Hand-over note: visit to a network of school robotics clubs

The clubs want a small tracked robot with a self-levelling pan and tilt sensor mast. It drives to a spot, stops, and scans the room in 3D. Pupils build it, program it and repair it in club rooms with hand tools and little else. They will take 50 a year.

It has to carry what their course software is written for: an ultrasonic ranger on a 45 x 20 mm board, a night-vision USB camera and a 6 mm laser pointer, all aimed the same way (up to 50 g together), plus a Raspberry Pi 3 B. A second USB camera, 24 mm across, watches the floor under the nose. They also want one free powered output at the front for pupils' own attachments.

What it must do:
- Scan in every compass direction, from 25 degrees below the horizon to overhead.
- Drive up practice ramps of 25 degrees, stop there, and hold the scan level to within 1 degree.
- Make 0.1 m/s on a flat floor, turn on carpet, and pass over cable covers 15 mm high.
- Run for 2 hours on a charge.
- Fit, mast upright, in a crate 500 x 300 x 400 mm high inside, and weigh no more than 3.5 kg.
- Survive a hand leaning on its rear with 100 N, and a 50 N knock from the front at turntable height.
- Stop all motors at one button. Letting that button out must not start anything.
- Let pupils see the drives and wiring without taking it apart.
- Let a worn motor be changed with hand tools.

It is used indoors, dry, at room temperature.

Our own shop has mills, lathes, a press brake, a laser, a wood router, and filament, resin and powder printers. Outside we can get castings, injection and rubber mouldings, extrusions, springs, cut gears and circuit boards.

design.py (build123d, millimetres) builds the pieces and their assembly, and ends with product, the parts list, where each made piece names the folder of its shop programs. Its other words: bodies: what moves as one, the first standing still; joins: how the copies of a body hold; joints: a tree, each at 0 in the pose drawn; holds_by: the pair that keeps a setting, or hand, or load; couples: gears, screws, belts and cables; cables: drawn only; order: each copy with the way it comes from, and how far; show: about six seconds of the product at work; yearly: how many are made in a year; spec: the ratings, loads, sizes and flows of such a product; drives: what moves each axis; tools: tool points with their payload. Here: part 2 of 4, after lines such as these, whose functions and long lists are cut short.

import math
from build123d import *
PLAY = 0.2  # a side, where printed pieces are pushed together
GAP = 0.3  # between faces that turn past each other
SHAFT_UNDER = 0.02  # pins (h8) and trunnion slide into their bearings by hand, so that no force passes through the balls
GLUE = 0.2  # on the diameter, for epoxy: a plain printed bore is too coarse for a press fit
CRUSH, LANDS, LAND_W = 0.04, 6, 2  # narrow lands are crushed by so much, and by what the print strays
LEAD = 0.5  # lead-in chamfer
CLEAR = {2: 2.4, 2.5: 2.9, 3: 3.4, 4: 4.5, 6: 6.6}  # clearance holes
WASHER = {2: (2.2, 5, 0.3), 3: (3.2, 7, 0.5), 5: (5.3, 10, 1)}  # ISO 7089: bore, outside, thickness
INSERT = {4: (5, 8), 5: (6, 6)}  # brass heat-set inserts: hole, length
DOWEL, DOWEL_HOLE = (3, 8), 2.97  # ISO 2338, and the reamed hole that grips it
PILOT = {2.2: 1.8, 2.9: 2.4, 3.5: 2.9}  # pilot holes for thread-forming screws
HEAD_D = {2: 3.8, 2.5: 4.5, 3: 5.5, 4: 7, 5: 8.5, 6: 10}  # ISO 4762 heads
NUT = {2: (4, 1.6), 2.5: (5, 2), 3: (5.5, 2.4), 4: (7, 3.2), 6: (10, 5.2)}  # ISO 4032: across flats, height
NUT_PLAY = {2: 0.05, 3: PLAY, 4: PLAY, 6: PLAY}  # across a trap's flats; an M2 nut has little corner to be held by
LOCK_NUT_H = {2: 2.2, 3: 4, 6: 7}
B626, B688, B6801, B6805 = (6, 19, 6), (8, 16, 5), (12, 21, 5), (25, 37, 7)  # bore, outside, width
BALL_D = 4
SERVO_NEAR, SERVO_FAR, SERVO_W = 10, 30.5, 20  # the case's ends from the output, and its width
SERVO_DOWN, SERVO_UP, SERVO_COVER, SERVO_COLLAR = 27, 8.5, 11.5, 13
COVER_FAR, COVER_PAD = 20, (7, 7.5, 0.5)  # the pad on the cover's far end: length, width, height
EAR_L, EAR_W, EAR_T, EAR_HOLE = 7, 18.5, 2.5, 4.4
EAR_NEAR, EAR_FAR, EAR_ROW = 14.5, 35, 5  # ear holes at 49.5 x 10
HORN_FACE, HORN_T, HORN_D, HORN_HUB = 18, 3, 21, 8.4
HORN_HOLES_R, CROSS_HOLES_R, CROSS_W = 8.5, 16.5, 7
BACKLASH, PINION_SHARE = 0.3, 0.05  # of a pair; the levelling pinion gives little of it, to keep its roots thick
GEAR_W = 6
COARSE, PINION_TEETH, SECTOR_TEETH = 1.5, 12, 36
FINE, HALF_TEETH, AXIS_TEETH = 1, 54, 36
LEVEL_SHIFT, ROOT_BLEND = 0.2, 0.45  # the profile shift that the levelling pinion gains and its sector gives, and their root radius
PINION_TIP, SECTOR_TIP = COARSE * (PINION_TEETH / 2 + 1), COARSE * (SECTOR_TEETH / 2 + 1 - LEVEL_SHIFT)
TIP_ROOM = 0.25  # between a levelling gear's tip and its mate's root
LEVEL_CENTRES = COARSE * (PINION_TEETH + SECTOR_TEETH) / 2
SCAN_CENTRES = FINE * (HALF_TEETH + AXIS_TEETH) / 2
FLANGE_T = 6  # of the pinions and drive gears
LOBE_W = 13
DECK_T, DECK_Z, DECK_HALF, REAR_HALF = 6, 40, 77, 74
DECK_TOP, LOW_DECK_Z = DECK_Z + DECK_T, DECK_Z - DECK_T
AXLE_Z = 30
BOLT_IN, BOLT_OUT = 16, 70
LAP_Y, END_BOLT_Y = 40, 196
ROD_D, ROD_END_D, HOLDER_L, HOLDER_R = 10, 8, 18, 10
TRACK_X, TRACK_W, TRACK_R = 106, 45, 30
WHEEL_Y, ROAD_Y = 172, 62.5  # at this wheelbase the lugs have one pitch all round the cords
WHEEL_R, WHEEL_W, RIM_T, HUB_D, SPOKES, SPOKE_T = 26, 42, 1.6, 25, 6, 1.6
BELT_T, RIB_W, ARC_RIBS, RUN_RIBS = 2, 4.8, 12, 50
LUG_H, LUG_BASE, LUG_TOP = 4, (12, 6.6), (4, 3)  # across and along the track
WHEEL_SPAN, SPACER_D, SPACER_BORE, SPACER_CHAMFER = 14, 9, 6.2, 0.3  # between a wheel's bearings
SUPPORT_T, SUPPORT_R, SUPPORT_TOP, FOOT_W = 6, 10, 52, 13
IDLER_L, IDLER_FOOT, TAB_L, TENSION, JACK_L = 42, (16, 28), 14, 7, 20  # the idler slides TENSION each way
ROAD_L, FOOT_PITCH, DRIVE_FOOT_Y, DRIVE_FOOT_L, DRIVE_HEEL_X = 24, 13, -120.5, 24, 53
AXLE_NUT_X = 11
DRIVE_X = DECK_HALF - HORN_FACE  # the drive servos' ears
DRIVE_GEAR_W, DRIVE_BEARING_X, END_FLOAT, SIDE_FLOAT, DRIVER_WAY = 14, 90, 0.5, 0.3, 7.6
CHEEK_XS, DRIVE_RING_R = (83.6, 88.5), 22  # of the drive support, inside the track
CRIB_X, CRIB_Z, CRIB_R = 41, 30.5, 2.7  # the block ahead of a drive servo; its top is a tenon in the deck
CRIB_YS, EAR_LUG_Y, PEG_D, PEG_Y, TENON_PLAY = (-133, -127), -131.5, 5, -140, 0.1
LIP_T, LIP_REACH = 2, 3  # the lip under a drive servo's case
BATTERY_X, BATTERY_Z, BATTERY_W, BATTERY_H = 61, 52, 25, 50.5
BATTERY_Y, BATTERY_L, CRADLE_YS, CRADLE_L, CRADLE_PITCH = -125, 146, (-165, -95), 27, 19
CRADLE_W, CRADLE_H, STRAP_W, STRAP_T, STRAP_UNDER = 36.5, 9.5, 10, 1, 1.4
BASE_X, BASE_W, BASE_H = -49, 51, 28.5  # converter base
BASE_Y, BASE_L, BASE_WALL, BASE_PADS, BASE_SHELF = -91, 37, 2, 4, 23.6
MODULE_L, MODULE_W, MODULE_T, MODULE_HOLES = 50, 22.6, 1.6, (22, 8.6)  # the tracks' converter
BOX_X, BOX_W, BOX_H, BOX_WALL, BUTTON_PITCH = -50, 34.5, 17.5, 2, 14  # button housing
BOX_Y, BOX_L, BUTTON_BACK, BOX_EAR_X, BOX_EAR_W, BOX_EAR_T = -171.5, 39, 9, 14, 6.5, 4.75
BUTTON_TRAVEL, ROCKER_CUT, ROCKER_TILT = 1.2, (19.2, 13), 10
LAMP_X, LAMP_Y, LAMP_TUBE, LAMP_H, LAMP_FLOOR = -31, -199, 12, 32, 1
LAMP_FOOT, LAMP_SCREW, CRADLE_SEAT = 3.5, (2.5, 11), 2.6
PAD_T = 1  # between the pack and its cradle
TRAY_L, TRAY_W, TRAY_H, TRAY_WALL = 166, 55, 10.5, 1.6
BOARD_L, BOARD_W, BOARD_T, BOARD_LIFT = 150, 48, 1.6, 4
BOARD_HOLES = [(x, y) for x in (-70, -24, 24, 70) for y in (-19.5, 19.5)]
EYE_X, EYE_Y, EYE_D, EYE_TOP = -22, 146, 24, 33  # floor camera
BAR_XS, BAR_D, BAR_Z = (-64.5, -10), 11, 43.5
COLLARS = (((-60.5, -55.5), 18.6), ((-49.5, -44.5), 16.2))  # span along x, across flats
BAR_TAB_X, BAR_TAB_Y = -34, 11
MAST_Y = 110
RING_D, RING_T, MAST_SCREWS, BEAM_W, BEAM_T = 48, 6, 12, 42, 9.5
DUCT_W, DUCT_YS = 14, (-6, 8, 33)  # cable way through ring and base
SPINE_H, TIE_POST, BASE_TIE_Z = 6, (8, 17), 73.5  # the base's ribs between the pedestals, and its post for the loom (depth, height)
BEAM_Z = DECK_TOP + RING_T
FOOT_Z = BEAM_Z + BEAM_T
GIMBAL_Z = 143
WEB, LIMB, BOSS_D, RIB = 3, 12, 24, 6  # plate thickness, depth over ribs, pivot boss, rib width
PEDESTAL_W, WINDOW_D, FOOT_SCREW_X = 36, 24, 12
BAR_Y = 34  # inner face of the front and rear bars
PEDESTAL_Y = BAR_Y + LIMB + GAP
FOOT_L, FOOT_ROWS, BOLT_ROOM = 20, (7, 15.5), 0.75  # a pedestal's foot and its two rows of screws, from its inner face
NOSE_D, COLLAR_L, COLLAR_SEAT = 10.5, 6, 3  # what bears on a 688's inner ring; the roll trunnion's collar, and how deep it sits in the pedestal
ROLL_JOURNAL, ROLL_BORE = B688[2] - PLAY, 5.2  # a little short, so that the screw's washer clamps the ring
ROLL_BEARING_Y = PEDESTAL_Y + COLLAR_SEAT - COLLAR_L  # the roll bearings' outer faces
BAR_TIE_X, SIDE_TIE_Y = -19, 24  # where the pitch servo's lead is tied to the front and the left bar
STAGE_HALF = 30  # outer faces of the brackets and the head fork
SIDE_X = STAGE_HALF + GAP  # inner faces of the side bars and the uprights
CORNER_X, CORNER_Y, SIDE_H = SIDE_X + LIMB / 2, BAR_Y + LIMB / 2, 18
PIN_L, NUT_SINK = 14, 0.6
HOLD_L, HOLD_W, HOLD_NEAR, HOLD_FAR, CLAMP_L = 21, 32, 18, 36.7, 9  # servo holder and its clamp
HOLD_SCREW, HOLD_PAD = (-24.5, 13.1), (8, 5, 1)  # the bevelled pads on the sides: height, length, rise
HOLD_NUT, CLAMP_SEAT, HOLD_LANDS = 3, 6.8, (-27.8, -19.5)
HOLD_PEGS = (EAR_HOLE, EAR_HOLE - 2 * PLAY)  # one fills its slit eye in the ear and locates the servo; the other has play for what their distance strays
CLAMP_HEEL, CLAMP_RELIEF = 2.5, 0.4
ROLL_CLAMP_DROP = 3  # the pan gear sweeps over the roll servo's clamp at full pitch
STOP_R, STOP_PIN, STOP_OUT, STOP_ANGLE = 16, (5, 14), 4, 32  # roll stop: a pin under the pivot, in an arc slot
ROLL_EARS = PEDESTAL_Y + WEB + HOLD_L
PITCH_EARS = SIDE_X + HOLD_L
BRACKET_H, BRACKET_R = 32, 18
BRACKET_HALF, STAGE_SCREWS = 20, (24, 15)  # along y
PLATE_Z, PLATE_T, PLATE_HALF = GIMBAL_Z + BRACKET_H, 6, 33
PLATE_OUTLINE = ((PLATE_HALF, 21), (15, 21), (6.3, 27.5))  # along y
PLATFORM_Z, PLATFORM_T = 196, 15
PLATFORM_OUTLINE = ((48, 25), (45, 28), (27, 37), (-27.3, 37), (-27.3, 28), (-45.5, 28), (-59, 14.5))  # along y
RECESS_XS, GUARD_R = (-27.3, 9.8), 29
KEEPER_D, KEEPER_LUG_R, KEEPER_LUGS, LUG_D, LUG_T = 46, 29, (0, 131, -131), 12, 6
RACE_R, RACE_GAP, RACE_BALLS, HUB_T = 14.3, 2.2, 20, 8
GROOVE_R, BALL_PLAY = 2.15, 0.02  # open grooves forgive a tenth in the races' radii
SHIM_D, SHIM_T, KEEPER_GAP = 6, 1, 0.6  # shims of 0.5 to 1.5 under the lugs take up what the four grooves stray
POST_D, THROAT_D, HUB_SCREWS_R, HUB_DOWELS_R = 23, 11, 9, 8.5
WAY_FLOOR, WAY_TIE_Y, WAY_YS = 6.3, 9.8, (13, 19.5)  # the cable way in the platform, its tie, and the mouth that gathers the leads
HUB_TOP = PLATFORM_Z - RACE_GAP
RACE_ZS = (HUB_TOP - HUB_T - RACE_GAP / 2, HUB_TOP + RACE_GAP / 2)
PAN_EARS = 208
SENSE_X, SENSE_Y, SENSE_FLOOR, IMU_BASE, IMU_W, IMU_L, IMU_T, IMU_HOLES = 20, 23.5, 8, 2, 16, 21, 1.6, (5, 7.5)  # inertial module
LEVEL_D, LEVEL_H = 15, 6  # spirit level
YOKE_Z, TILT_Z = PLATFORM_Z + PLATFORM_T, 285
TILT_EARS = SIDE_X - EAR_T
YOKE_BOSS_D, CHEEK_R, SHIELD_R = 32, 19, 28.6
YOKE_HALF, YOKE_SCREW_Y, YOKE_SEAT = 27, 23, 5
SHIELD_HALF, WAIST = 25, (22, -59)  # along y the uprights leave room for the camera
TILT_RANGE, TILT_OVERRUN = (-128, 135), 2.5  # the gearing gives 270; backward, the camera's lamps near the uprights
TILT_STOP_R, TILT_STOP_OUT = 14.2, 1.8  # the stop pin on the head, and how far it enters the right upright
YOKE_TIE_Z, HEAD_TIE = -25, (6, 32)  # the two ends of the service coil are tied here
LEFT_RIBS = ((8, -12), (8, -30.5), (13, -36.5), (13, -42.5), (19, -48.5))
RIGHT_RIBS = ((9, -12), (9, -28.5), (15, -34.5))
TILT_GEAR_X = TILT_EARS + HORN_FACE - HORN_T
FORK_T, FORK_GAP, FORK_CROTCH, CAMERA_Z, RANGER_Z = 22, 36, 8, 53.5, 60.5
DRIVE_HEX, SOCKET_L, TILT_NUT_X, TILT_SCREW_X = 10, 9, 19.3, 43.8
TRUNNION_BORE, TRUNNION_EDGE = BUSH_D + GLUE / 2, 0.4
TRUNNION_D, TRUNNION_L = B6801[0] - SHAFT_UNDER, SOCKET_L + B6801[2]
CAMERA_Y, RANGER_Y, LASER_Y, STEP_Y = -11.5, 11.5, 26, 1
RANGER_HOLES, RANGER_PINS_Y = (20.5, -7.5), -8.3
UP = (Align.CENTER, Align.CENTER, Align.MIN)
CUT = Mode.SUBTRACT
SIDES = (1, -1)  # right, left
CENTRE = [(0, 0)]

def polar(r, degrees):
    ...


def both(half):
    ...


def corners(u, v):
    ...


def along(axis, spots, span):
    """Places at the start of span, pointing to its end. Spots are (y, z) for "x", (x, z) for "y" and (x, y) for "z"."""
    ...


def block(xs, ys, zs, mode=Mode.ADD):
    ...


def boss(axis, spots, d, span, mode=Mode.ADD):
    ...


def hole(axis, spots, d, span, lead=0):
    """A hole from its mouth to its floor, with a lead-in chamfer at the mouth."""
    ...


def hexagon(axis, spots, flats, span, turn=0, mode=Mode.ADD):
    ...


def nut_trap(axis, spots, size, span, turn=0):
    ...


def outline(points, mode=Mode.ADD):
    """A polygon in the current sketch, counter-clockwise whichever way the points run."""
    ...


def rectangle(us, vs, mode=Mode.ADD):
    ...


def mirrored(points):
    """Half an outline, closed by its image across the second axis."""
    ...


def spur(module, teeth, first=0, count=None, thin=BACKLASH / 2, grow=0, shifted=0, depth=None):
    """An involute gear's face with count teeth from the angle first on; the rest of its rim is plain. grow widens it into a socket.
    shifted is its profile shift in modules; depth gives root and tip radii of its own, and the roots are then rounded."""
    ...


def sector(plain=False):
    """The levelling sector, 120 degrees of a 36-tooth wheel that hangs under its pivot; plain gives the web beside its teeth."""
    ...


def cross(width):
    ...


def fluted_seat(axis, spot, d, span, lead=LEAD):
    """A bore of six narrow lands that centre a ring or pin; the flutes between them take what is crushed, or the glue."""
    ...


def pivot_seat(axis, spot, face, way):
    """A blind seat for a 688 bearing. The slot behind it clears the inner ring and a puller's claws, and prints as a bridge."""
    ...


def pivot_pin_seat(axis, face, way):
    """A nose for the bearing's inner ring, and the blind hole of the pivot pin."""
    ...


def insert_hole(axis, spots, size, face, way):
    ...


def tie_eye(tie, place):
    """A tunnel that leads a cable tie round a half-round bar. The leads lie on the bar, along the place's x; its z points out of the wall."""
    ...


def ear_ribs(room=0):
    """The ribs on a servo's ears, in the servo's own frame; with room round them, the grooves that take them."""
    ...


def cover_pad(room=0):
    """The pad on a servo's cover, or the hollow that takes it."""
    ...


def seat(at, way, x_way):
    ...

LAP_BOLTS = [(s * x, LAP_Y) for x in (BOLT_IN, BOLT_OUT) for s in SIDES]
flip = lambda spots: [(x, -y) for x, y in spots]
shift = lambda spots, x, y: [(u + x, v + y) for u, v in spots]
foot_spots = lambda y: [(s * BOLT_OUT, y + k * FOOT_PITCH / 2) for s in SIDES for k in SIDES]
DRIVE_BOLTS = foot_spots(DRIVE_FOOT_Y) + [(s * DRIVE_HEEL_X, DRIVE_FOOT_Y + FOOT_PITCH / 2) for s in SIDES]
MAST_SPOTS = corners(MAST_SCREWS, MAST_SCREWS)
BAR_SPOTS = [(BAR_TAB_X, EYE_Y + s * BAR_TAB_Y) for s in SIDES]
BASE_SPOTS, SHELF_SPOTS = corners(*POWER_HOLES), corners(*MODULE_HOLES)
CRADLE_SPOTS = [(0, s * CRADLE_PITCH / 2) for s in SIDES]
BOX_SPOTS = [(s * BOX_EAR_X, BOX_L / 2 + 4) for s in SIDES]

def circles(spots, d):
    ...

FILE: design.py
def wheel_body(hub_d, inboard):
    """Rim with a V for the track's lugs, spokes and hub, about z; outboard is +z, and hub and spokes begin at inboard."""
    half, floor = WHEEL_W / 2, WHEEL_R - LUG_H - 0.5
    wide, narrow = LUG_BASE[0] / 2 + 0.6, LUG_TOP[0] / 2 + 0.1
    tread = [(WHEEL_R - LEAD, half), (WHEEL_R, half - LEAD), (WHEEL_R, wide), (floor, narrow)]
    inside = [(WHEEL_R - RIM_T, half), (WHEEL_R - RIM_T, wide + 0.8), (floor - RIM_T, narrow + 0.8)]
    whole = lambda points: [*points, *flip(points)[::-1]]
    with BuildPart(mode=Mode.PRIVATE) as wheel:
        with BuildSketch(Plane.XZ):
            outline(whole(tread) + whole(inside)[::-1])
        revolve(axis=Axis.Z)
        with BuildSketch(Plane.XZ, mode=Mode.PRIVATE) as web:
            outline([(0, half), *[(r + RIM_T / 2, z) for r, z in whole(inside)[:-1]], (WHEEL_R - RIM_T / 2, inboard), (0, inboard)])
        spoke = extrude(web.sketch, SPOKE_T / 2, both=True, mode=Mode.PRIVATE)
        with PolarLocations(0, SPOKES):
            add(spoke)
        boss("z", CENTRE, hub_d, (inboard, half))
    return wheel.part


def make_idler_wheel():
    outer = WHEEL_SPAN / 2 + B626[2]
    with BuildPart() as wheel:
        add(wheel_body(HUB_D, -outer))
        Hole(B626[1] / 2 - 1.5)
        hole("z", CENTRE, B626[1] + GLUE, (-outer, -WHEEL_SPAN / 2), LEAD)
        hole("z", CENTRE, B626[1] + GLUE, (outer, WHEEL_SPAN / 2 - GAP))  # deeper, so that the spacer sets the bearings apart
        hole("z", CENTRE, B626[1] + 2 * GAP, (WHEEL_W / 2, outer), LEAD)
    return wheel.part


def make_drive_wheel():
    shoulder = DRIVE_BEARING_X + B6805[2] - TRACK_X
    nose, floor, journal = shoulder - B6805[2] - 1, WHEEL_R - LUG_H - 1, (B6805[0] - GLUE) / 2
    with BuildPart() as wheel:
        add(wheel_body(14, shoulder + 1.5))
        split(bisect_by=Plane.XY.offset(CHEEK_XS[1] + LEAD - TRACK_X))  # the support's cheek passes here
        with BuildSketch(mode=Mode.PRIVATE) as teeth:  # they stand in the V, between the track's lugs
            with PolarLocations(0, ARC_RIBS):
                outline(flip([(floor, 3.6), (WHEEL_R - 0.6, 2.6)]) + [(WHEEL_R - 0.6, 2.6), (floor, 3.6)])
        extrude(teeth.sketch, LUG_BASE[0] / 2 + 0.6, both=True)
        with BuildSketch(Plane.XZ):
            outline([(0, nose), (journal - LEAD, nose), (journal, nose + LEAD), (journal, shoulder), (14.2, shoulder), (14.2, shoulder + 3), (7, shoulder + 10.2), (0, shoulder + 10.2)])
        revolve(axis=Axis.Z)
        with BuildSketch(Plane.XY.offset(nose)):
            add(spur(COARSE, PINION_TEETH, grow=SIDE_FLOAT))
        extrude(amount=DECK_HALF + FLANGE_T + DRIVE_GEAR_W + END_FLOAT - TRACK_X - nose, mode=CUT)
        hole("z", CENTRE, DRIVER_WAY, (WHEEL_W / 2, nose), LEAD)
    return wheel.part


HORN_SPOTS = [polar(HORN_HOLES_R, 90 * k) for k in range(4)]
CROSS_SPOTS = [polar(CROSS_HOLES_R, 90 * k) for k in range(4)]


def make_drive_gear():
    """A floating coupling: its pins slide in the horn and its teeth in the wheel, so that the servo carries only torque, up to 0.6 off the wheel's axis."""
    with BuildPart() as gear:
        Cylinder(HORN_D / 2 + 0.05, FLANGE_T, align=UP)
        with BuildSketch(Plane.XY.offset(FLANGE_T)):
            add(spur(COARSE, PINION_TEETH))
        extrude(amount=DRIVE_GEAR_W)
        Hole(DRIVER_WAY / 2)
        hole("z", HORN_SPOTS, 2 + GLUE, (0, 8 - HORN_T))  # the pins are glued with a horn as their jig
    return gear.part


def make_wheel_spacer():
    with BuildPart() as spacer:
        Cylinder(SPACER_D / 2, WHEEL_SPAN, align=UP)
        chamfer(spacer.edges().filter_by(GeomType.CIRCLE), SPACER_CHAMFER)
        Hole(SPACER_BORE / 2)
    return spacer.part


def stub_axle(length, top, foot):
    """Side plate, foot and stub of a wheel support; the origin is on the axle at the deck's edge, and outboard is +x."""
    nose, deck = TRACK_X - WHEEL_SPAN / 2 - B626[2] - DECK_HALF, DECK_Z - AXLE_Z
    with BuildPart(mode=Mode.PRIVATE) as support:
        with BuildSketch(Plane.YZ):
            with Locations((0, top / 2)):
                RectangleRounded(length, top, 2.5 if top > deck else 0.5)
        extrude(amount=SUPPORT_T)
        block((-foot[0], 0), both(foot[1] / 2), (deck - DECK_T, deck))
        boss("x", CENTRE, 2 * SUPPORT_R - 0.1, (0, nose - 1.5))
        boss("x", CENTRE, 10, (0, nose))
        hole("x", CENTRE, 6 + PLAY, (nose, 0), 0.3)
        trap = (AXLE_NUT_X - LOCK_NUT_H[6] - GAP, AXLE_NUT_X)
        nut_trap("x", CENTRE, 6, trap, 30)
        block(trap, both(NUT[6][0] / 2 + PLAY / 2), (-SUPPORT_R, 0), CUT)
    return support.part


JACK_SPOT, JACK_NUT_Y = (SUPPORT_T / 2, DECK_Z + DECK_T / 2 + PLAY - AXLE_Z), TAB_L / 2 + TENSION + LOCK_NUT_H[3]


def make_idler_support():
    """A jack screw in its front end bears on the deck's tab, and keeps the track's tension. Both ends take one, so that it fits either side."""
    deck = DECK_Z - AXLE_Z
    with BuildPart() as support:
        add(stub_axle(IDLER_L, SUPPORT_TOP - AXLE_Z, IDLER_FOOT))
        block((0, SUPPORT_T), both(TAB_L / 2 + TENSION), (deck, deck + 1.1 * DECK_T), CUT)  # cast sheet may be a tenth too thick
        with BuildSketch(Plane.XY.offset(deck)), Locations((BOLT_OUT - DECK_HALF, 0)):  # the slot tensions the track
            SlotCenterToCenter(2 * TENSION, CLEAR[6], rotation=90)
        extrude(amount=-DECK_T, mode=CUT)
        hole("y", [JACK_SPOT], CLEAR[3], both(IDLER_L))
        for end in SIDES:
            nut_trap("y", [JACK_SPOT], 3, (end * JACK_NUT_Y, end * (TAB_L / 2 + TENSION)), 30)
        block((0, SUPPORT_T), both(JACK_NUT_Y), [JACK_SPOT[1] + z for z in both(2)], CUT)
    return support.part


def foot_holes(spots):
    deck = DECK_Z - AXLE_Z
    hole("z", spots, CLEAR[4], (deck, deck - DECK_T))
    nut_trap("z", spots, 4, (deck - DECK_T, deck - DECK_T + NUT[4][1]))


def make_road_support():
    with BuildPart() as support:
        add(stub_axle(ROAD_L, DECK_Z - AXLE_Z, (FOOT_W, ROAD_L)))
        foot_holes([(x - DECK_HALF, y) for x, y in foot_spots(0) if x > 0])
    return support.part


def drive_support(side):
    """Wheel bearing and servo sit in this one piece, so that no joint lies between the two halves of their coupling. The origin is on the axle at the deck's edge.
    The servo slides in from inboard: its far ear is screwed to the lug, and its case lies between the lip and the deck, which take a stall's 1 N m as 43 N.
    A tenon and a peg locate the piece in the deck, and take the twist of the track's pull, 1.7 N m, as 80 N."""
    deck, under, half = DECK_Z - AXLE_Z, LOW_DECK_Z - AXLE_Z, SERVO_W / 2
    near, far, crib = HORN_D / 2 + 1.5, DRIVE_FOOT_Y + WHEEL_Y + DRIVE_FOOT_L / 2, [y + WHEEL_Y for y in CRIB_YS]
    inner, outer, shoulder, toe, ears = (x - DECK_HALF for x in (*CHEEK_XS, DRIVE_BEARING_X, CRIB_X, DRIVE_X))
    face, top = shoulder + B6805[2], deck + DECK_T - LEAD
    with BuildPart() as support:
        with BuildSketch(Plane.XY.offset(CRIB_Z - AXLE_Z)), Locations(((toe + ears) / 2, sum(crib) / 2)):  # block and tenon
            RectangleRounded(ears - toe, crib[1] - crib[0], CRIB_R)
        extrude(amount=top + AXLE_Z - CRIB_Z)
        boss("z", [(BOLT_OUT - DECK_HALF, PEG_Y + WHEEL_Y)], PEG_D, (deck, top))
        chamfer(support.edges().group_by(Axis.Z)[-1], LEAD)
        with BuildSketch(Plane.XY.offset(under)):  # foot
            outline([(toe, sum(crib) / 2), (toe + CRIB_R, crib[0]), (0, crib[0]), (0, far), (toe + CRIB_R, far), (toe, far - CRIB_R)])
        extrude(amount=DECK_T)
        with BuildSketch(Plane.XY.offset(-deck)):  # wall and lug, stepped round the servo's cover
            pad, case, ear = ears + SERVO_COVER + COVER_PAD[2] + GAP, ears + SERVO_UP + GAP, ears + EAR_T
            outline([
                (inner, near), (pad, near), (pad, COVER_FAR + GAP), (case, COVER_FAR + GAP), (case, SERVO_FAR + PLAY / 2), (ear, SERVO_FAR + PLAY / 2),
                (ear, EAR_LUG_Y + WHEEL_Y), (0, EAR_LUG_Y + WHEEL_Y), (0, far), (inner, far),
            ])
        extrude(amount=2 * deck)
        with BuildSketch(Plane.XZ.offset(-near)):  # lip, with a lead-in
            tip, land = ears + SERVO_UP - LIP_REACH, CRUSH - half
            outline([(tip, land - LEAD), (tip + LEAD, land), (0, land), (pad + LIP_T, -half - LIP_T), (tip, -half - LIP_T)])
        extrude(amount=near - EAR_FAR)
        with BuildSketch(Plane.YZ.offset(inner)):  # cheek
            Circle(DRIVE_RING_R)
            brow = [(0, DRIVE_RING_R), (DRIVE_RING_R, DRIVE_RING_R), (far, deck)]
            outline(brow + flip(brow)[::-1])
        extrude(amount=outer - inner)
        boss("x", CENTRE, 2 * DRIVE_RING_R, (inner, face))
        hole("x", CENTRE, B6805[1] + GLUE, (face, shoulder), LEAD)
        hole("x", CENTRE, B6805[1] - 4, (shoulder, outer - LEAD))
        hole("x", CENTRE, 2 * near, (outer, inner))
        with Locations(seat((ears, 0, 0), (1, 0, 0), (0, -1, 0))):
            ear_ribs(PLAY)
        insert_hole("x", [(EAR_FAR, s * EAR_ROW) for s in SIDES], 4, ear, 1)
        foot_holes([(x - DECK_HALF, y + WHEEL_Y) for x, y in DRIVE_BOLTS if x > 0])
        if side < 0:
            mirror(about=Plane.YZ, mode=Mode.REPLACE)
    return support.part


def make_right_drive_support():
    return drive_support(1)


def make_left_drive_support():
    return drive_support(-1)


# ================================================================ on the decks
def make_battery_cradle():
    floor, half = BATTERY_Z - PAD_T - DECK_TOP, BATTERY_W / 2
    with BuildPart() as cradle:
        with BuildSketch(Plane.XZ) as section:
            rectangle(both(CRADLE_W / 2), (0, CRADLE_H))
            fillet(section.vertices().group_by(Axis.Y)[0].sort_by(Axis.X)[-1], 4)
            outline(mirrored([(half + PLAY, floor), (half + PLAY, CRADLE_H - LEAD), (half + PLAY + LEAD, CRADLE_H)]), CUT)
            rectangle((-14.5, -8.5), (0, 3.5), CUT)  # wire tunnel
        extrude(amount=CRADLE_L / 2, both=True)
        fillet(cradle.edges().filter_by(Axis.Z).group_by(Axis.X)[0], CRIB_R)
        with BuildSketch(Plane.XZ):  # the strap's way
            rectangle(both(half + STRAP_T + GAP), (0, CRADLE_H))
            with Locations((0, STRAP_UNDER + CRADLE_H)):
                RectangleRounded(BATTERY_W, 2 * CRADLE_H, 1.5, mode=CUT)
        extrude(amount=STRAP_W / 2 + GAP, both=True, mode=CUT)
        hole("z", CRADLE_SPOTS, CLEAR[3], (0, floor))
        hole("z", CRADLE_SPOTS, HEAD_D[3] + 0.7, (floor, CRADLE_SEAT))
    return cradle.part


def make_converter_base():
    """A channel, open at both ends to the air. The mast's converter lies on its floor, and the tracks' on four corbels."""
    inside, reach = BASE_L / 2 - BASE_WALL, MODULE_HOLES[1] - 2.6
    with BuildPart() as base:
        Box(BASE_W, BASE_L, BASE_H, align=UP)
        block(both(BASE_W), both(inside), (BASE_WALL, BASE_H), CUT)
        block((-4, 2), both(BASE_L), (BASE_H - 3.3, BASE_H), CUT)
        for side in SIDES:
            with BuildSketch(Plane.YZ.offset(side * BASE_W / 2)):
                outline([(inside, BASE_SHELF), (reach, BASE_SHELF), (reach, BASE_SHELF - 4), (inside, BASE_SHELF - 4 - inside + reach)])
                mirror(about=Plane.YZ)
            extrude(amount=-side * (BASE_W / 2 - MODULE_HOLES[0] + 2))
        boss("z", BASE_SPOTS, 5.5, (0, BASE_PADS))
        hole("z", BASE_SPOTS, CLEAR[2], (BASE_PADS, 0))
        hole("z", SHELF_SPOTS, PILOT[2.2], (BASE_SHELF, 2 * BASE_PADS))
    return base.part


BUTTON_SPOTS = [(s * BUTTON_PITCH / 2, -BUTTON_BACK) for s in SIDES]


def make_button_housing():
    with BuildPart() as housing:
        for inset, mode in ((0, Mode.ADD), (BOX_WALL, CUT)):
            with BuildSketch() as plan:
                Rectangle(BOX_W - 2 * inset, BOX_L - 2 * inset)
                fillet(plan.vertices().group_by(Axis.Y)[0], 9.5 - inset)
            extrude(amount=BOX_H - inset, mode=mode)
        with BuildSketch():  # ears for two screws from above
            for x, y in BOX_SPOTS:
                rectangle((x - BOX_EAR_W / 2, x + BOX_EAR_W / 2), (BOX_L / 2, y + BOX_EAR_W / 2 + 0.5))
            circles(BOX_SPOTS, CLEAR[3])
        extrude(amount=BOX_EAR_T)
        hole("z", BUTTON_SPOTS, 6.2, (BOX_H, BOX_H - BOX_WALL))
        with BuildSketch(Plane.XZ.offset(BOX_L / 2)):  # arch for the leads
            SlotOverall(25, 6, rotation=90)
        extrude(amount=-BOX_WALL, mode=CUT)
        with BuildSketch(Plane.YZ.offset(BOX_W / 2)):
            SlotOverall(16, 14, rotation=90)
        extrude(amount=-BOX_WALL, mode=CUT)
        with Locations((0, BOX_L / 2, BOX_H / 2)):  # main switch
            Box(ROCKER_CUT[0], 2 * BOX_WALL, ROCKER_CUT[1], mode=CUT)
    return housing.part


def make_lamp_holder():
    bolt, lobe = (-BOLT_IN - LAMP_X, -END_BOLT_Y - LAMP_Y), 4
    with BuildPart() as holder:
        with BuildSketch():
            Circle(LAMP_TUBE / 2)
            rectangle((0, bolt[0]), (-LAMP_TUBE / 2, LAMP_TUBE / 2))
            with Locations(bolt):
                Circle(HOLDER_L / 2)
            with Locations(LAMP_SCREW):  # a second screw keeps a knock from twisting the foot
                Circle(lobe)
            outline([(LAMP_SCREW[0] - lobe, 0), (LAMP_SCREW[0] - lobe, LAMP_SCREW[1]), (LAMP_SCREW[0], LAMP_SCREW[1] + lobe - 0.5), (bolt[0], LAMP_SCREW[1]), (bolt[0], 0)])
            circles([LAMP_SCREW], CLEAR[3])
        extrude(amount=LAMP_FOOT)
        boss("z", CENTRE, LAMP_TUBE, (0, LAMP_H + 0.5))
        hole("z", CENTRE, 4.6, (0, LAMP_H))
        hole("z", CENTRE, 6, (LAMP_H + 0.5, LAMP_H - 0.5))
        hole("z", [bolt], CLEAR[6], (0, LAMP_FLOOR))
        hole("z", [bolt], HEAD_D[6] + 2 * GAP, (LAMP_FOOT, LAMP_FLOOR))
    return holder.part


def make_board_tray():
    with BuildPart() as tray:
        with BuildSketch():
            RectangleRounded(TRAY_L, TRAY_W, 3)
        extrude(amount=TRAY_H)
        offset(amount=-TRAY_WALL, openings=tray.faces().sort_by(Axis.Z)[-1])
        boss("z", BOARD_HOLES, 7, (0, BOARD_LIFT))
        hole("z", BOARD_HOLES, CLEAR[3], (BOARD_LIFT, 0))
    return tray.part


def make_control_board():
    with BuildPart() as board:
        with BuildSketch():
            Rectangle(BOARD_L, BOARD_W)
            circles(BOARD_HOLES, 3.2)
        extrude(amount=BOARD_T)
    return board.part


def make_camera_support():
    """A bar that lies in the deck's slot, with a stem for the floor camera; the origin is on the bar, over the camera."""
    deck, stem = DECK_TOP - BAR_Z, EYE_TOP - BAR_Z
    with BuildPart() as support:
        boss("x", CENTRE, BAR_D, [x - EYE_X for x in BAR_XS])
        for span, flats in COLLARS:
            hexagon("x", CENTRE, flats, [x - EYE_X for x in span], 30)
        boss("z", CENTRE, 8.5, (0, stem))
        with BuildSketch(Plane.XY.offset(deck)), Locations((BAR_TAB_X - EYE_X, 0)):
            SlotCenterToCenter(2 * BAR_TAB_Y, 9, rotation=90)
        extrude(amount=2.5)
        hole("z", shift(BAR_SPOTS, -EYE_X, -EYE_Y), CLEAR[3], (deck, deck + 2.5))
        hole("z", CENTRE, CLEAR[4], (BAR_D, stem))
        hole("z", CENTRE, HEAD_D[4] + 2 * PLAY, (BAR_D, stem + 11))
    return support.part


# ================================================================ pedestal and gimbal
def make_mast_ring():
    with BuildPart() as ring:
        with BuildSketch():
            Circle(RING_D / 2)
            circles(MAST_SPOTS, CLEAR[4])
            with Locations((0, DUCT_YS[1] - RING_D / 2)):
                SlotCenterToCenter(RING_D, DUCT_W, rotation=90, mode=CUT)
        extrude(amount=RING_T)
    return ring.part


FOOT_SPOTS = [spot for row in FOOT_ROWS for spot in corners(FOOT_SCREW_X, PEDESTAL_Y + row)]
BASE_EYE = seat((0, DUCT_YS[2], BASE_TIE_Z - BEAM_Z), (0, -1, 0), (0, 0, 1))


def make_mast_base():
    top = BEAM_T + SPINE_H
    with BuildPart() as base:
        Box(BEAM_W, 2 * (PEDESTAL_Y + FOOT_L), BEAM_T, align=UP)
        Cylinder(RING_D / 2, 6, align=UP)
        for side in SIDES:  # two ribs stiffen it between the pedestals
            block((side * DUCT_W / 2, side * PEDESTAL_W / 2), both(PEDESTAL_Y - PLAY), (BEAM_T, top))
        block(both(DUCT_W / 2), (DUCT_YS[2], DUCT_YS[2] + TIE_POST[0]), (BEAM_T, BEAM_T + TIE_POST[1]))
        block(both(DUCT_W / 2), (DUCT_YS[0], DUCT_YS[2]), (0, BEAM_T), CUT)
        tie_eye("Loom tie", BASE_EYE)
        hole("z", MAST_SPOTS, CLEAR[4], (0, top))
        nut_trap("z", MAST_SPOTS, 4, (top, 4.5), 30)
        hole("z", FOOT_SPOTS, CLEAR[3], (0, BEAM_T))
        hole("z", FOOT_SPOTS, HEAD_D[3] + 0.7, (0, 3.5))
        hole("z", shift(LAP_BOLTS[:2], 0, -MAST_Y), HEAD_D[6] + 2 * LEAD, (0, BOLT_ROOM))  # over two of the decks' bolts
    return base.part


HOLD_SPOTS = [(HOLD_SCREW[0], s * HOLD_SCREW[1]) for s in SIDES]


def servo_grip(zs, pad_z, top=HOLD_FAR):
    """A length of the U that holds a levelling servo by its far end, in the servo's own frame; zs runs from the ears' plane outward."""
    way, wall = math.copysign(1, zs[1]), SERVO_W / 2 + PLAY
    with BuildPart(mode=Mode.PRIVATE) as grip:
        with BuildSketch() as section:
            rectangle((-top, -HOLD_NEAR), both(HOLD_W / 2))
            fillet(section.vertices().group_by(Axis.X)[0], 5)
        extrude(amount=zs[1])
        for face in along("y", [(HOLD_SCREW[0], pad_z)], (HOLD_W / 2, HOLD_W)) + along("y", [(HOLD_SCREW[0], pad_z)], (-HOLD_W / 2, -HOLD_W)):
            with BuildSketch(Plane(face)):
                Rectangle(*HOLD_PAD[:2])
            extrude(amount=HOLD_PAD[2], taper=45)
        block(both(2 * HOLD_FAR), both(HOLD_W), zs, Mode.INTERSECT)
        block((-SERVO_FAR - PLAY, 0), both(wall), (0, min(zs[1], SERVO_COVER + 1)), CUT)
        for x in HOLD_LANDS:  # lands with a lead-in grip the case, so that the tooth force cannot rock it
            for side in SIDES:
                with BuildSketch(Plane.YZ.offset(x - LAND_W / 2)):
                    grip_y = side * (SERVO_W / 2 - CRUSH)
                    outline([(side * wall, 0), (grip_y, way * 1.5), (grip_y, way * SERVO_UP), (side * wall, way * CLAMP_L)])
                extrude(amount=LAND_W)
    return grip.part


def servo_holder(length):
    trap = (HOLD_NUT, HOLD_NUT + NUT[2][1] + GAP)
    with BuildPart(mode=Mode.PRIVATE) as holder:
        add(servo_grip((0, length), HOLD_PAD[1] / 2))
        block((-HOLD_FAR, -SERVO_FAR), both(EAR_W / 2 + PLAY), (0, EAR_T), CUT)
        ear_ribs(PLAY)
        for side, d in zip(SIDES, HOLD_PEGS):
            peg = [(-EAR_FAR, side * EAR_ROW)]
            boss("z", peg, d, (EAR_T, PLAY + LEAD))
            with Locations(*along("z", peg, (PLAY + LEAD, 0))):
                Cone(d / 2, d / 2 - LEAD, LEAD, align=UP)
        split(bisect_by=Plane.YZ.offset(-HOLD_FAR))
        hole("z", HOLD_SPOTS, CLEAR[2], (0, trap[1] + 2))
        nut_trap("z", HOLD_SPOTS, 2, trap, 30)  # the nuts go in from inside, and the servo shuts them in
        block([HOLD_SCREW[0] + x for x in both((NUT[2][0] + NUT_PLAY[2]) / 2)], both(HOLD_SCREW[1]), trap, CUT)
    return holder.part


def servo_clamp(top):
    """It stands on two heels and on the servo's ear, so that the screws between them squeeze the ear."""
    with BuildPart(mode=Mode.PRIVATE) as clamp:
        add(servo_grip((0, -CLAMP_L), 2 - CLAMP_L, top))
        hole("z", HOLD_SPOTS, CLEAR[2], (0, -CLAMP_L))
        hole("z", HOLD_SPOTS, HEAD_D[2] + 2 * PLAY, (-CLAMP_L, -CLAMP_SEAT))  # the heads face outward, where a key reaches them on the built mast
        for side in SIDES:
            block((-HOLD_FAR, -HOLD_NEAR - CLAMP_HEEL), (side * EAR_W / 2, side * HOLD_W), (-CLAMP_RELIEF, 0), CUT)
    return clamp.part


def make_servo_clamp():
    with BuildPart() as clamp:
        add(servo_clamp(HOLD_FAR))
    return clamp.part


def make_roll_servo_clamp():
    with BuildPart() as clamp:
        add(servo_clamp(HOLD_FAR - ROLL_CLAMP_DROP))
    return clamp.part


ROLL_SERVO = seat((0, -ROLL_EARS, -LEVEL_CENTRES), (0, 1, 0), (0, 0, -1))  # from the gimbal's centre
PITCH_SERVO = seat((-PITCH_EARS, 0, -LEVEL_CENTRES), (1, 0, 0), (0, 0, -1))


def pedestal(way):
    """The front (1) or rear (-1) pedestal, about the gimbal's centre."""
    face, foot, window = way * PEDESTAL_Y, FOOT_Z - GIMBAL_Z, (0, -LEVEL_CENTRES)
    with BuildPart(mode=Mode.PRIVATE) as post:
        for depth, low, high in ((WEB, PEDESTAL_W, BOSS_D), (LIMB, RIB, RIB)):  # the plate, then its ribs
            with BuildSketch(Plane.XZ.offset(-face)):
                Circle(BOSS_D / 2)
                rectangle(both(high / 2), (-LEVEL_CENTRES, 0))
                rectangle(both(low / 2), (foot, -LEVEL_CENTRES))
                with Locations(window):
                    Circle(PEDESTAL_W / 2)
                    Circle(WINDOW_D / 2, mode=CUT)
            extrude(amount=-way * depth)
        toe = face + way * FOOT_L
        block(both(PEDESTAL_W / 2), (face, toe), (foot, foot + WEB))
        with BuildSketch(Plane.YZ):  # the rib runs out to the toe as a gusset
            outline([(face + way * LIMB, foot + WEB), (toe, foot + WEB), (face + way * LIMB, -LEVEL_CENTRES - PEDESTAL_W / 2 + LEAD)])
        extrude(amount=RIB / 2, both=True)
        hole("z", [spot for spot in FOOT_SPOTS if spot[1] * way > 0], CLEAR[3], (foot, foot + WEB))
    return post.part


def trunnion_seat(way):
    """The roll trunnion's collar sits here, on an insert for its screw. The floor prints as a bridge."""
    face, floor = way * PEDESTAL_Y, way * (PEDESTAL_Y + COLLAR_SEAT)
    fluted_seat("y", (0, 0), NOSE_D, (face, floor), 0.3)
    block(both(INSERT[5][0] / 2), (floor, floor + way * 0.25), both(NOSE_D / 2 - 1), CUT)
    insert_hole("y", CENTRE, 5, floor, way)


def make_front_pedestal():
    with BuildPart() as post:
        add(pedestal(1))
        trunnion_seat(1)
    return post.part


def make_rear_pedestal():
    with BuildPart() as post:
        add(pedestal(-1))
        with BuildSketch(Plane.XZ.offset(PEDESTAL_Y)):  # the neck blends into holder and ring
            rectangle(both(HOLD_W / 2), (-23, HOLD_NEAR - LEVEL_CENTRES))
            circles([(s * HOLD_W / 2, -21.2) for s in SIDES], 7.4)
        extrude(amount=WEB)
        with Locations(ROLL_SERVO):
            add(servo_holder(HOLD_L + WEB))
            cover_pad(GAP)
        trunnion_seat(-1)
        hole("y", [(0, -STOP_R)], STOP_PIN[0] + GLUE, (-PEDESTAL_Y, STOP_OUT - STOP_PIN[1] - PEDESTAL_Y), 0.3)
    return post.part


def make_roll_trunnion():
    """Screwed to a pedestal from inside the frame, it clamps a roll bearing's inner ring. So the frame ties the two pedestals, and they share a knock."""
    with BuildPart() as trunnion:
        boss("z", CENTRE, NOSE_D - SHAFT_UNDER, (0, COLLAR_L))
        boss("z", CENTRE, B688[0] - SHAFT_UNDER, (COLLAR_L, COLLAR_L + ROLL_JOURNAL))
        chamfer([trunnion.edges().filter_by(GeomType.CIRCLE).sort_by(Axis.Z)[k] for k in (0, -1)], TRUNNION_EDGE)
        Hole(ROLL_BORE / 2)
    return trunnion.part

def roll_bearing_seat(way):
    """It opens toward the frame's middle, and its shoulder keeps the frame from leaving that pedestal."""
    floor = way * ROLL_BEARING_Y
    hole("y", CENTRE, B688[1] + 2 * LEAD, (way * BAR_Y, floor - way * B688[2]), 0.3)
    fluted_seat("y", (0, 0), B688[1] - CRUSH, (floor - way * B688[2], floor))
    hole("y", CENTRE, B688[1] - 3, (floor, way * PEDESTAL_Y))


def cross_bar(way):
    """The front (1) or rear (-1) bar of the gimbal's frame."""
    with BuildPart(mode=Mode.PRIVATE) as bar:
        with BuildSketch(), Locations((0, way * CORNER_Y)):
            SlotCenterToCenter(2 * CORNER_X, LIMB)
            rectangle(both(CORNER_X + LIMB / 2), (0, -way * LIMB / 2))
            circles([(s * CORNER_X, 0) for s in SIDES], CLEAR[3])
        extrude(amount=RIB / 2, both=True)
        boss("y", CENTRE, BOSS_D, (way * BAR_Y, way * (BAR_Y + LIMB)))
    return bar.part


def make_front_bar():
    with BuildPart() as bar:
        add(cross_bar(1))
        roll_bearing_seat(1)
    return bar.part


def make_rear_bar():
    with BuildPart() as bar:
        add(cross_bar(-1))
        for plain, start, depth in ((False, 0, GEAR_W + GAP), (True, GEAR_W + GAP, WEB - GAP)):
            with BuildSketch(Plane.XZ.offset(BAR_Y + LIMB - start)):
                add(sector(plain))
            extrude(amount=-depth)
        roll_bearing_seat(-1)
        swing = STOP_ANGLE - math.degrees(LEAD / STOP_R)
        with BuildSketch(Plane.XZ.offset(BAR_Y + LIMB)):  # the roll stop's slot ends while the teeth are still in mesh
            SlotArc(Edge.make_three_point_arc(*(polar(STOP_R, k * swing - 90) for k in (-1, 0, 1))), STOP_PIN[0] + 2 * LEAD)
        extrude(amount=-STOP_OUT - GAP, mode=CUT)
    return bar.part


def side_bar(side):
    """The right (1) or left (-1) bar, with a clevis at each end."""
    with BuildPart(mode=Mode.PRIVATE) as bar:
        with BuildSketch(), Locations((side * CORNER_X, 0)):
            SlotCenterToCenter(2 * CORNER_Y, LIMB, rotation=90)
            circles([(0, s * CORNER_Y) for s in SIDES], CLEAR[3])
        extrude(amount=SIDE_H / 2, both=True)
        for end in SIDES:
            block(both(2 * CORNER_X), (end * (BAR_Y - 0.1), end * 2 * BAR_Y), both(RIB / 2 + 0.1), CUT)
        nut_trap("z", [(side * CORNER_X, s * CORNER_Y) for s in SIDES], 3, (-SIDE_H / 2, NUT_SINK - SIDE_H / 2))
        boss("x", CENTRE, BOSS_D, (side * SIDE_X, side * (SIDE_X + LIMB)))
    return bar.part


def make_right_bar():
    with BuildPart() as bar:
        add(side_bar(1))
        pivot_seat("x", (0, 0), SIDE_X, 1)
    return bar.part


SIDE_EYE = seat((-CORNER_X, SIDE_TIE_Y, -SIDE_H / 2), (0, 0, -1), (0, 1, 0))


def make_left_bar():
    with BuildPart() as bar:
        add(side_bar(-1))
        with Locations(PITCH_SERVO):
            add(servo_holder(HOLD_L))
        pivot_seat("x", (0, 0), -SIDE_X, -1)
        tie_eye("Lead tie", SIDE_EYE)
    return bar.part


PINION_NUTS = (3.4, 3.4, 1.4, 3.4)  # from the horn's face; the nut under the middle teeth lies deep, to leave them the flange


def make_levelling_pinion():
    """Eight teeth, with the horn's screws under their gaps. A stalled servo puts 111 N on a tooth: 36 MPa at its root, if all of it acts at the tip."""
    step, depth = 360 / PINION_TEETH, (LEVEL_CENTRES - SECTOR_TIP - TIP_ROOM, PINION_TIP)
    with BuildPart() as pinion:
        Cylinder(HORN_D / 2 + 0.05, FLANGE_T, align=UP)
        with BuildSketch(Plane.XY.offset(FLANGE_T)):
            add(spur(COARSE, PINION_TEETH, 90 - step / 2, 8, PINION_SHARE, shifted=LEVEL_SHIFT, depth=depth))
        extrude(amount=GEAR_W)
        Hole(3.8)
        hole("z", HORN_SPOTS, CLEAR[2], (0, FLANGE_T))
        for k, floor in enumerate(PINION_NUTS):  # pockets for the nuts, open to the rim
            trap = (floor, FLANGE_T if floor == max(PINION_NUTS) else floor + NUT[2][1] + GAP)
            nut_trap("z", [HORN_SPOTS[k]], 2, trap, 90 * k)
            with Locations(Rot(0, 0, 90 * k)):
                block((HORN_HOLES_R, HORN_D), both((NUT[2][0] + NUT_PLAY[2]) / 2), trap, CUT)
    return pinion.part


def bracket(side):
    """The right (1) or left (-1) bracket that carries the pan plate, about the gimbal's centre."""
    inner = STAGE_HALF - LIMB
    with BuildPart(mode=Mode.PRIVATE) as part:
        with BuildSketch(Plane.YZ.offset(side * inner)):
            Circle(BRACKET_R)
            outline(mirrored([(BRACKET_R, 0), (BRACKET_HALF, BRACKET_H - WEB), (BRACKET_HALF, BRACKET_H)]))
        extrude(amount=side * WEB)
        with BuildSketch(Plane.YZ.offset(side * inner)):
            Circle(BOSS_D / 2)
            rectangle(both(RIB / 2), (-BRACKET_R + 0.3 if side > 0 else 0, BRACKET_H))
            rectangle(both(BRACKET_HALF), (BRACKET_H - WEB, BRACKET_H))
        extrude(amount=side * LIMB)
        hole("z", [(side * STAGE_SCREWS[0], s * STAGE_SCREWS[1]) for s in SIDES], CLEAR[3], (BRACKET_H, BRACKET_H - WEB))
    return part.part


def make_right_bracket():
    with BuildPart() as part:
        add(bracket(1))
        pivot_pin_seat("x", STAGE_HALF, 1)
    return part.part


def make_left_bracket():
    with BuildPart() as part:
        add(bracket(-1))
        for plain, start, depth in ((True, 0, WEB - GAP), (False, WEB - GAP, GEAR_W + GAP)):
            with BuildSketch(Plane.YZ.offset(LIMB - STAGE_HALF - start)):
                add(sector(plain))
            extrude(amount=-depth)
        pivot_pin_seat("x", -STAGE_HALF, -1)
    return part.part


# ================================================================ turntable
HUB_ANGLES = (60, 180, 300)
HUB_SPOTS = [polar(HUB_SCREWS_R, a) for a in HUB_ANGLES]
DOWEL_SPOTS = [(0, s * HUB_DOWELS_R) for s in SIDES]
KEEPER_SPOTS = [polar(KEEPER_LUG_R, a) for a in KEEPER_LUGS]
YOKE_SPOTS = corners(CORNER_X, YOKE_SCREW_Y)
IMU_SPOTS = [(IMU_HOLES[0], s * IMU_HOLES[1]) for s in SIDES]
HUB_NUT_Z, KEEPER_NUT_Z, DOWEL_DEPTH = 187.5, PLATFORM_Z + 3, DOWEL[1] / 2 + LEAD
WAY_EYE = seat((0, WAY_TIE_Y, WAY_FLOOR), (0, 0, 1), (0, 1, 0))
PAN_SERVO = seat((-SCAN_CENTRES, MAST_Y, PAN_EARS), (0, 0, -1), (-1, 0, 0))
TILT_SERVO = seat((TILT_EARS, MAST_Y, TILT_Z - SCAN_CENTRES), (1, 0, 0), (0, 0, 1))


def race(z, floor):
    """The groove under (-1) or over (1) a row of balls at the height z."""
    with Locations((0, 0, z - floor * (GROOVE_R - BALL_D / 2 - BALL_PLAY))):
        Torus(RACE_R, GROOVE_R, mode=CUT)


def make_pan_plate():
    nose = PLATE_OUTLINE[-1]
    with BuildPart() as plate:
        with BuildSketch():
            with BuildLine():
                Polyline(*flip(PLATE_OUTLINE)[::-1], *PLATE_OUTLINE)
                mirror(about=Plane.YZ)
                for end in SIDES:
                    ThreePointArc((nose[0], end * nose[1]), (0, end * (nose[1] + 1.5)), (-nose[0], end * nose[1]))
            make_face()
            circles(corners(*STAGE_SCREWS), CLEAR[3])
            circles(HUB_SPOTS, CLEAR[2])
        extrude(amount=PLATE_T)
        hole("z", CENTRE, THROAT_D, (0, PLATE_T), 1)
        hole("z", DOWEL_SPOTS, DOWEL_HOLE, (PLATE_T, 0), 0.3)
    return plate.part


def make_pan_hub():
    """The fixed 36-tooth gear, with a ball race in each face; the origin is on the pan plate. Two dowels centre and clock it, and take the drive's 0.6 N m as 35 N each."""
    floor = PLATE_Z + PLATE_T
    top = HUB_TOP - floor
    with BuildPart() as hub:
        with BuildSketch(Plane.XY.offset(top)):
            add(spur(FINE, AXIS_TEETH, 180 / AXIS_TEETH))
        extrude(amount=-HUB_T)
        boss("z", CENTRE, POST_D, (0, top))
        for z, side in zip(RACE_ZS, SIDES):
            race(z - floor, side)
        hole("z", CENTRE, THROAT_D, (top, 0), LEAD)
        hole("z", DOWEL_SPOTS, DOWEL_HOLE, (0, DOWEL_DEPTH + 1), 0.3)
        hole("z", HUB_SPOTS, CLEAR[2], (0, top))
        for spot, angle in zip(HUB_SPOTS, HUB_ANGLES):
            nut_trap("z", [spot], 2, (top, HUB_NUT_Z - floor), 30 - angle)
    return hub.part


def make_keeper_ring():
    """It closes the lower race; the origin is on the platform's underside."""
    bottom, floor = PLATE_Z + PLATE_T + 0.4 - PLATFORM_Z, RACE_ZS[0] - RACE_GAP / 2 - PLATFORM_Z
    with BuildPart() as ring:
        boss("z", CENTRE, KEEPER_D, (-KEEPER_GAP, bottom))
        with BuildSketch(Plane.XY.offset(-KEEPER_GAP)):
            for angle in KEEPER_LUGS:
                with Locations(Location((0, 0), angle)):
                    outline([(KEEPER_D / 2 - 3, -10), (KEEPER_LUG_R + 2, -5.6), (KEEPER_LUG_R + 2, 5.6), (KEEPER_D / 2 - 3, 10)])
            with Locations(*KEEPER_SPOTS):
                Circle(LUG_D / 2)
            circles(KEEPER_SPOTS, CLEAR[3])
        extrude(amount=KEEPER_GAP - LUG_T)
        hole("z", KEEPER_SPOTS, SHIM_D + 2 * PLAY, (0, -SHIM_T))
        hole("z", CENTRE, FINE * (AXIS_TEETH + 2) + 1.2, (-KEEPER_GAP, floor), LEAD)
        hole("z", CENTRE, POST_D + 2 * GAP, (floor, bottom))
        hole("z", [(-SCAN_CENTRES, 0)], FINE * (HALF_TEETH + 2) + 1.2, (0, bottom + 3))  # the half gear reaches in here
        race(RACE_ZS[0] - PLATFORM_Z, -1)
    return ring.part


def make_platform():
    ears, tilt = PAN_EARS - EAR_T - PLATFORM_Z, TILT_Z - SCAN_CENTRES - PLATFORM_Z
    wide = both(SERVO_W / 2 + PLAY)
    with BuildPart() as platform:
        with BuildSketch():
            outline([*PLATFORM_OUTLINE, *flip(PLATFORM_OUTLINE)[::-1]])
        extrude(amount=PLATFORM_T)
        with BuildSketch():  # hollow under the top plate, round the bearing and the screw bosses
            rectangle(RECESS_XS, both(40))
            rectangle(RECESS_XS, both(13), CUT)
            Circle(KEEPER_D / 2, mode=CUT)
            circles(KEEPER_SPOTS[1:], LUG_D)
        extrude(amount=PLATFORM_T - WEB, mode=CUT)
        with BuildSketch(), Locations((-SCAN_CENTRES, 0)):  # guard over the half gear
            Circle(GUARD_R)
            rectangle((8, GUARD_R), both(GUARD_R), CUT)
        extrude(amount=WEB)
        with Locations((-SCAN_CENTRES, 0, 0)):  # the pan servo's well
            block((-SERVO_NEAR - PLAY, COVER_FAR + GAP), wide, (0, PLATFORM_T), CUT)
            block((0, SERVO_FAR + PLAY), wide, (ears + EAR_T - SERVO_UP - GAP, PLATFORM_T), CUT)
            block((-SERVO_NEAR - EAR_L, SERVO_FAR + EAR_L + 1.2), wide, (ears, PLATFORM_T), CUT)
            hole("z", [(EAR_FAR, s * EAR_ROW) for s in SIDES], PILOT[3.5], (ears, ears - 7.6), 0.3)
        with Locations((TILT_EARS, 0, 0)):  # the tilt servo's far end and ear stand in the top
            block((-SERVO_DOWN - PLAY, SERVO_UP + PLAY), wide, (tilt - SERVO_FAR - PLAY, PLATFORM_T), CUT)
            block((-PLAY / 2, EAR_T + PLAY / 2), both(EAR_W / 2 + PLAY), (tilt - SERVO_FAR - EAR_L - PLAY, PLATFORM_T), CUT)
        with Locations(*[Pos(0, -MAST_Y, -PLATFORM_Z) * place for place in (PAN_SERVO, TILT_SERVO)]):
            ear_ribs(PLAY)
        hole("z", CENTRE, THROAT_D, (0, PLATFORM_T), LEAD)
        with BuildSketch(Plane.YZ):  # cable way, with its floor broken toward the throat
            outline([(0, 0), (THROAT_D / 2 + 1.5, WAY_FLOOR), (WAY_YS[0], WAY_FLOOR), (WAY_YS[0], PLATFORM_T), (0, PLATFORM_T)])
        extrude(amount=THROAT_D / 2, both=True, mode=CUT)
        with BuildSketch(Plane.XZ.offset(-WAY_YS[0])):  # its mouth slopes down from both sides
            outline(mirrored([(WEB + LEAD, WAY_FLOOR), (WEB + LEAD + 1.2 * (PLATFORM_T - WAY_FLOOR), PLATFORM_T)]))
        extrude(amount=WAY_YS[0] - WAY_YS[1], mode=CUT)
        tie_eye("Loom tie", WAY_EYE)
        race(RACE_ZS[1] - PLATFORM_Z, 1)
        hole("z", KEEPER_SPOTS + YOKE_SPOTS, CLEAR[3], (0, PLATFORM_T))
        nut_trap("z", KEEPER_SPOTS, 3, (PLATFORM_T, KEEPER_NUT_Z - PLATFORM_Z))
        hole("z", YOKE_SPOTS, HEAD_D[3] + 0.5, (0, YOKE_SEAT))
        with Locations((SENSE_X, SENSE_Y, 0)):
            block(both(IMU_W / 2 + PLAY), both(IMU_L / 2 + PLAY), (SENSE_FLOOR, PLATFORM_T), CUT)
            hole("z", IMU_SPOTS, PILOT[2.9], (SENSE_FLOOR, 1.4))
        hole("z", [(SENSE_X, -SENSE_Y)], LEVEL_D + PLAY, (PLATFORM_T, PLATFORM_T - LEVEL_H), 0.3)
    return platform.part


def make_inertial_base():
    with BuildPart() as base:
        with BuildSketch():
            RectangleRounded(IMU_W, IMU_L, 1)
            circles(IMU_SPOTS, CLEAR[3])
        extrude(amount=IMU_BASE)
        block((-IMU_W / 2, -4.5), both(IMU_L), (0.8, IMU_BASE), CUT)  # room for the solder joints
    return base.part


def make_half_gear():
    """Half of a 54-tooth wheel with a pocket for the cross horn; its middle tooth points to +x."""
    spare = HALF_TEETH // 4 + 2
    with BuildPart() as gear:
        with BuildSketch():
            add(spur(FINE, HALF_TEETH, -360 * spare / HALF_TEETH, 2 * spare + 1))
            outline([(0, 0), polar(HALF_TEETH, 103), (-HALF_TEETH, 0), polar(HALF_TEETH, -103)], CUT)
            cross(LOBE_W)
            circles(CROSS_SPOTS, CLEAR[2])
            Circle(3.5, mode=CUT)
        extrude(amount=GEAR_W)
        with BuildSketch():
            cross(CROSS_W + PLAY)
            Circle(LOBE_W / 2 - 1 + PLAY / 2)
        extrude(amount=HORN_T, mode=CUT)
    return gear.part


# ================================================================ yoke and head
def upright(side, ribs):
    """Plate, foot, ribs and boss of the right (1) or left (-1) upright, about the tilt axis."""
    foot = YOKE_Z - TILT_Z
    with BuildPart(mode=Mode.PRIVATE) as part:
        with BuildSketch(Plane.YZ.offset(side * SIDE_X)):
            Circle(CHEEK_R)
            rectangle(both(9.5), (-SCAN_CENTRES, 0))
            outline(mirrored([(WAIST[0], -SCAN_CENTRES), WAIST, (YOKE_HALF, foot + WEB), (YOKE_HALF, foot)]))
            with Locations((0, -SCAN_CENTRES)):
                Ellipse(SHIELD_HALF, SHIELD_R)
        extrude(amount=side * WEB)
        with BuildSketch(Plane.YZ.offset(side * SIDE_X)):
            Circle(YOKE_BOSS_D / 2)
            outline(mirrored([*ribs, (ribs[-1][0], foot + WEB), (YOKE_HALF, foot + WEB), (YOKE_HALF, foot)]))
        extrude(amount=side * LIMB)
        fluted_seat("x", (0, 0), B6801[1] - CRUSH, (side * SIDE_X, side * (SIDE_X + B6801[2])))
        hole("z", [(side * CORNER_X, s * YOKE_SCREW_Y) for s in SIDES], CLEAR[3], (foot, foot + WEB))
    return part.part


def make_right_upright():
    across = (SIDE_X, SIDE_X + LIMB)
    with BuildPart() as part:
        add(upright(1, RIGHT_RIBS))
        hole("x", CENTRE, B6801[1] - 4, across)
        block(across, both(SERVO_W / 2 + PLAY), (YOKE_Z - TILT_Z, SERVO_NEAR + PLAY - SCAN_CENTRES), CUT)
        hole("x", [(s * EAR_ROW, EAR_NEAR - SCAN_CENTRES) for s in SIDES], PILOT[3.5], (SIDE_X, SIDE_X + 9), 0.3)
        with Locations(Pos(0, -MAST_Y, -TILT_Z) * TILT_SERVO):
            ear_ribs(PLAY)
        swing = TILT_OVERRUN - math.degrees(GAP / TILT_STOP_R)
        with BuildSketch(Plane.YZ.offset(SIDE_X)):  # the tilt stop's groove ends before the camera can strike
            ends = (TILT_RANGE[0] - swing, 0, TILT_RANGE[1] + swing)
            SlotArc(Edge.make_three_point_arc(*(polar(TILT_STOP_R, 90 - tilt) for tilt in ends)), DOWEL[0] + 2 * GAP)
        extrude(amount=TILT_STOP_OUT + 2 * PLAY, mode=CUT)
    return part.part


YOKE_EYE = seat((-SIDE_X - B6801[2], 0, YOKE_TIE_Z), (-1, 0, 0), (0, 0, 1))
HEAD_EYE = seat((FORK_GAP / 2, *HEAD_TIE), (-1, 0, 0), (0, 0, 1))


def make_left_upright():
    foot, across, wall = YOKE_Z - TILT_Z, (-SIDE_X, -SIDE_X - LIMB), 1.2
    with BuildPart() as part:
        add(upright(-1, LEFT_RIBS))
        hole("x", CENTRE, B6801[1] - 4, (-SIDE_X, wall - SIDE_X - LIMB))
        block(across, both(SERVO_W / 2 + PLAY), (foot, PAN_EARS + SERVO_DOWN - TILT_Z), CUT)  # it holds the pan servo down
        with BuildSketch(Plane.YZ.offset(-SIDE_X - WEB)):  # the head's cables run down between the ribs
            outline(mirrored([(LEFT_RIBS[0][0] - WEB, -YOKE_BOSS_D / 2), *[(y - WEB, z - 1.2) for y, z in LEFT_RIBS[1:]], (LEFT_RIBS[-1][0] - WEB, foot)]))
        extrude(amount=WEB - LIMB, mode=CUT)
        block((-SIDE_X, -SIDE_X - B6801[2]), both(LEFT_RIBS[0][0]), (-YOKE_BOSS_D / 2, LEFT_RIBS[1][1]))  # the channel's floor is raised for the tie
        tie_eye("Pair tie", YOKE_EYE)
        block((-SIDE_X - B6801[2], wall - SIDE_X - LIMB), both(LEFT_RIBS[0][0] - WEB), (-YOKE_BOSS_D / 2, 0), CUT)
        block(across, both(LEFT_RIBS[-1][0] - WEB), (foot, foot + 18), CUT)
    return part.part


def make_tilt_gear():
    """Gear, journal and hexagon in one, about the tilt axis; its top 80 degrees have no teeth.
    The hexagon is bedded in epoxy in the fork, so that it has no free turn; its flats take the drive's 0.6 N m at 4 MPa, and the screw needs no lasting clamp."""
    cut_teeth = 28
    with BuildPart() as gear:
        with BuildSketch(Plane.YZ.offset(TILT_GEAR_X)):
            add(spur(FINE, AXIS_TEETH, -90 - 180 * (cut_teeth - 1) / AXIS_TEETH, cut_teeth))
        extrude(amount=GEAR_W)
        boss("x", CENTRE, 14.5, (TILT_GEAR_X, SIDE_X + B6801[2]))
        boss("x", CENTRE, B6801[0] - PLAY / 2, (TILT_GEAR_X, SIDE_X + PLAY))  # the screw clamps the inner ring between gear and fork
        hexagon("x", CENTRE, DRIVE_HEX, (TILT_GEAR_X, SIDE_X - SOCKET_L + LEAD))
        hole("x", CENTRE, CLEAR[3], (TILT_GEAR_X + GEAR_W, 0))
        hole("x", CENTRE, WASHER[3][1] + 2 * PLAY, (TILT_GEAR_X + GEAR_W, TILT_SCREW_X))
    return gear.part


def make_trunnion():
    with BuildPart() as tube:
        Cylinder(TRUNNION_D / 2, TRUNNION_L, align=UP)
        chamfer(tube.edges().filter_by(GeomType.CIRCLE), TRUNNION_EDGE)
        Hole(TRUNNION_BORE / 2)
    return tube.part


RANGER_SPOTS = shift(corners(*RANGER_HOLES), 0, RANGER_Y)
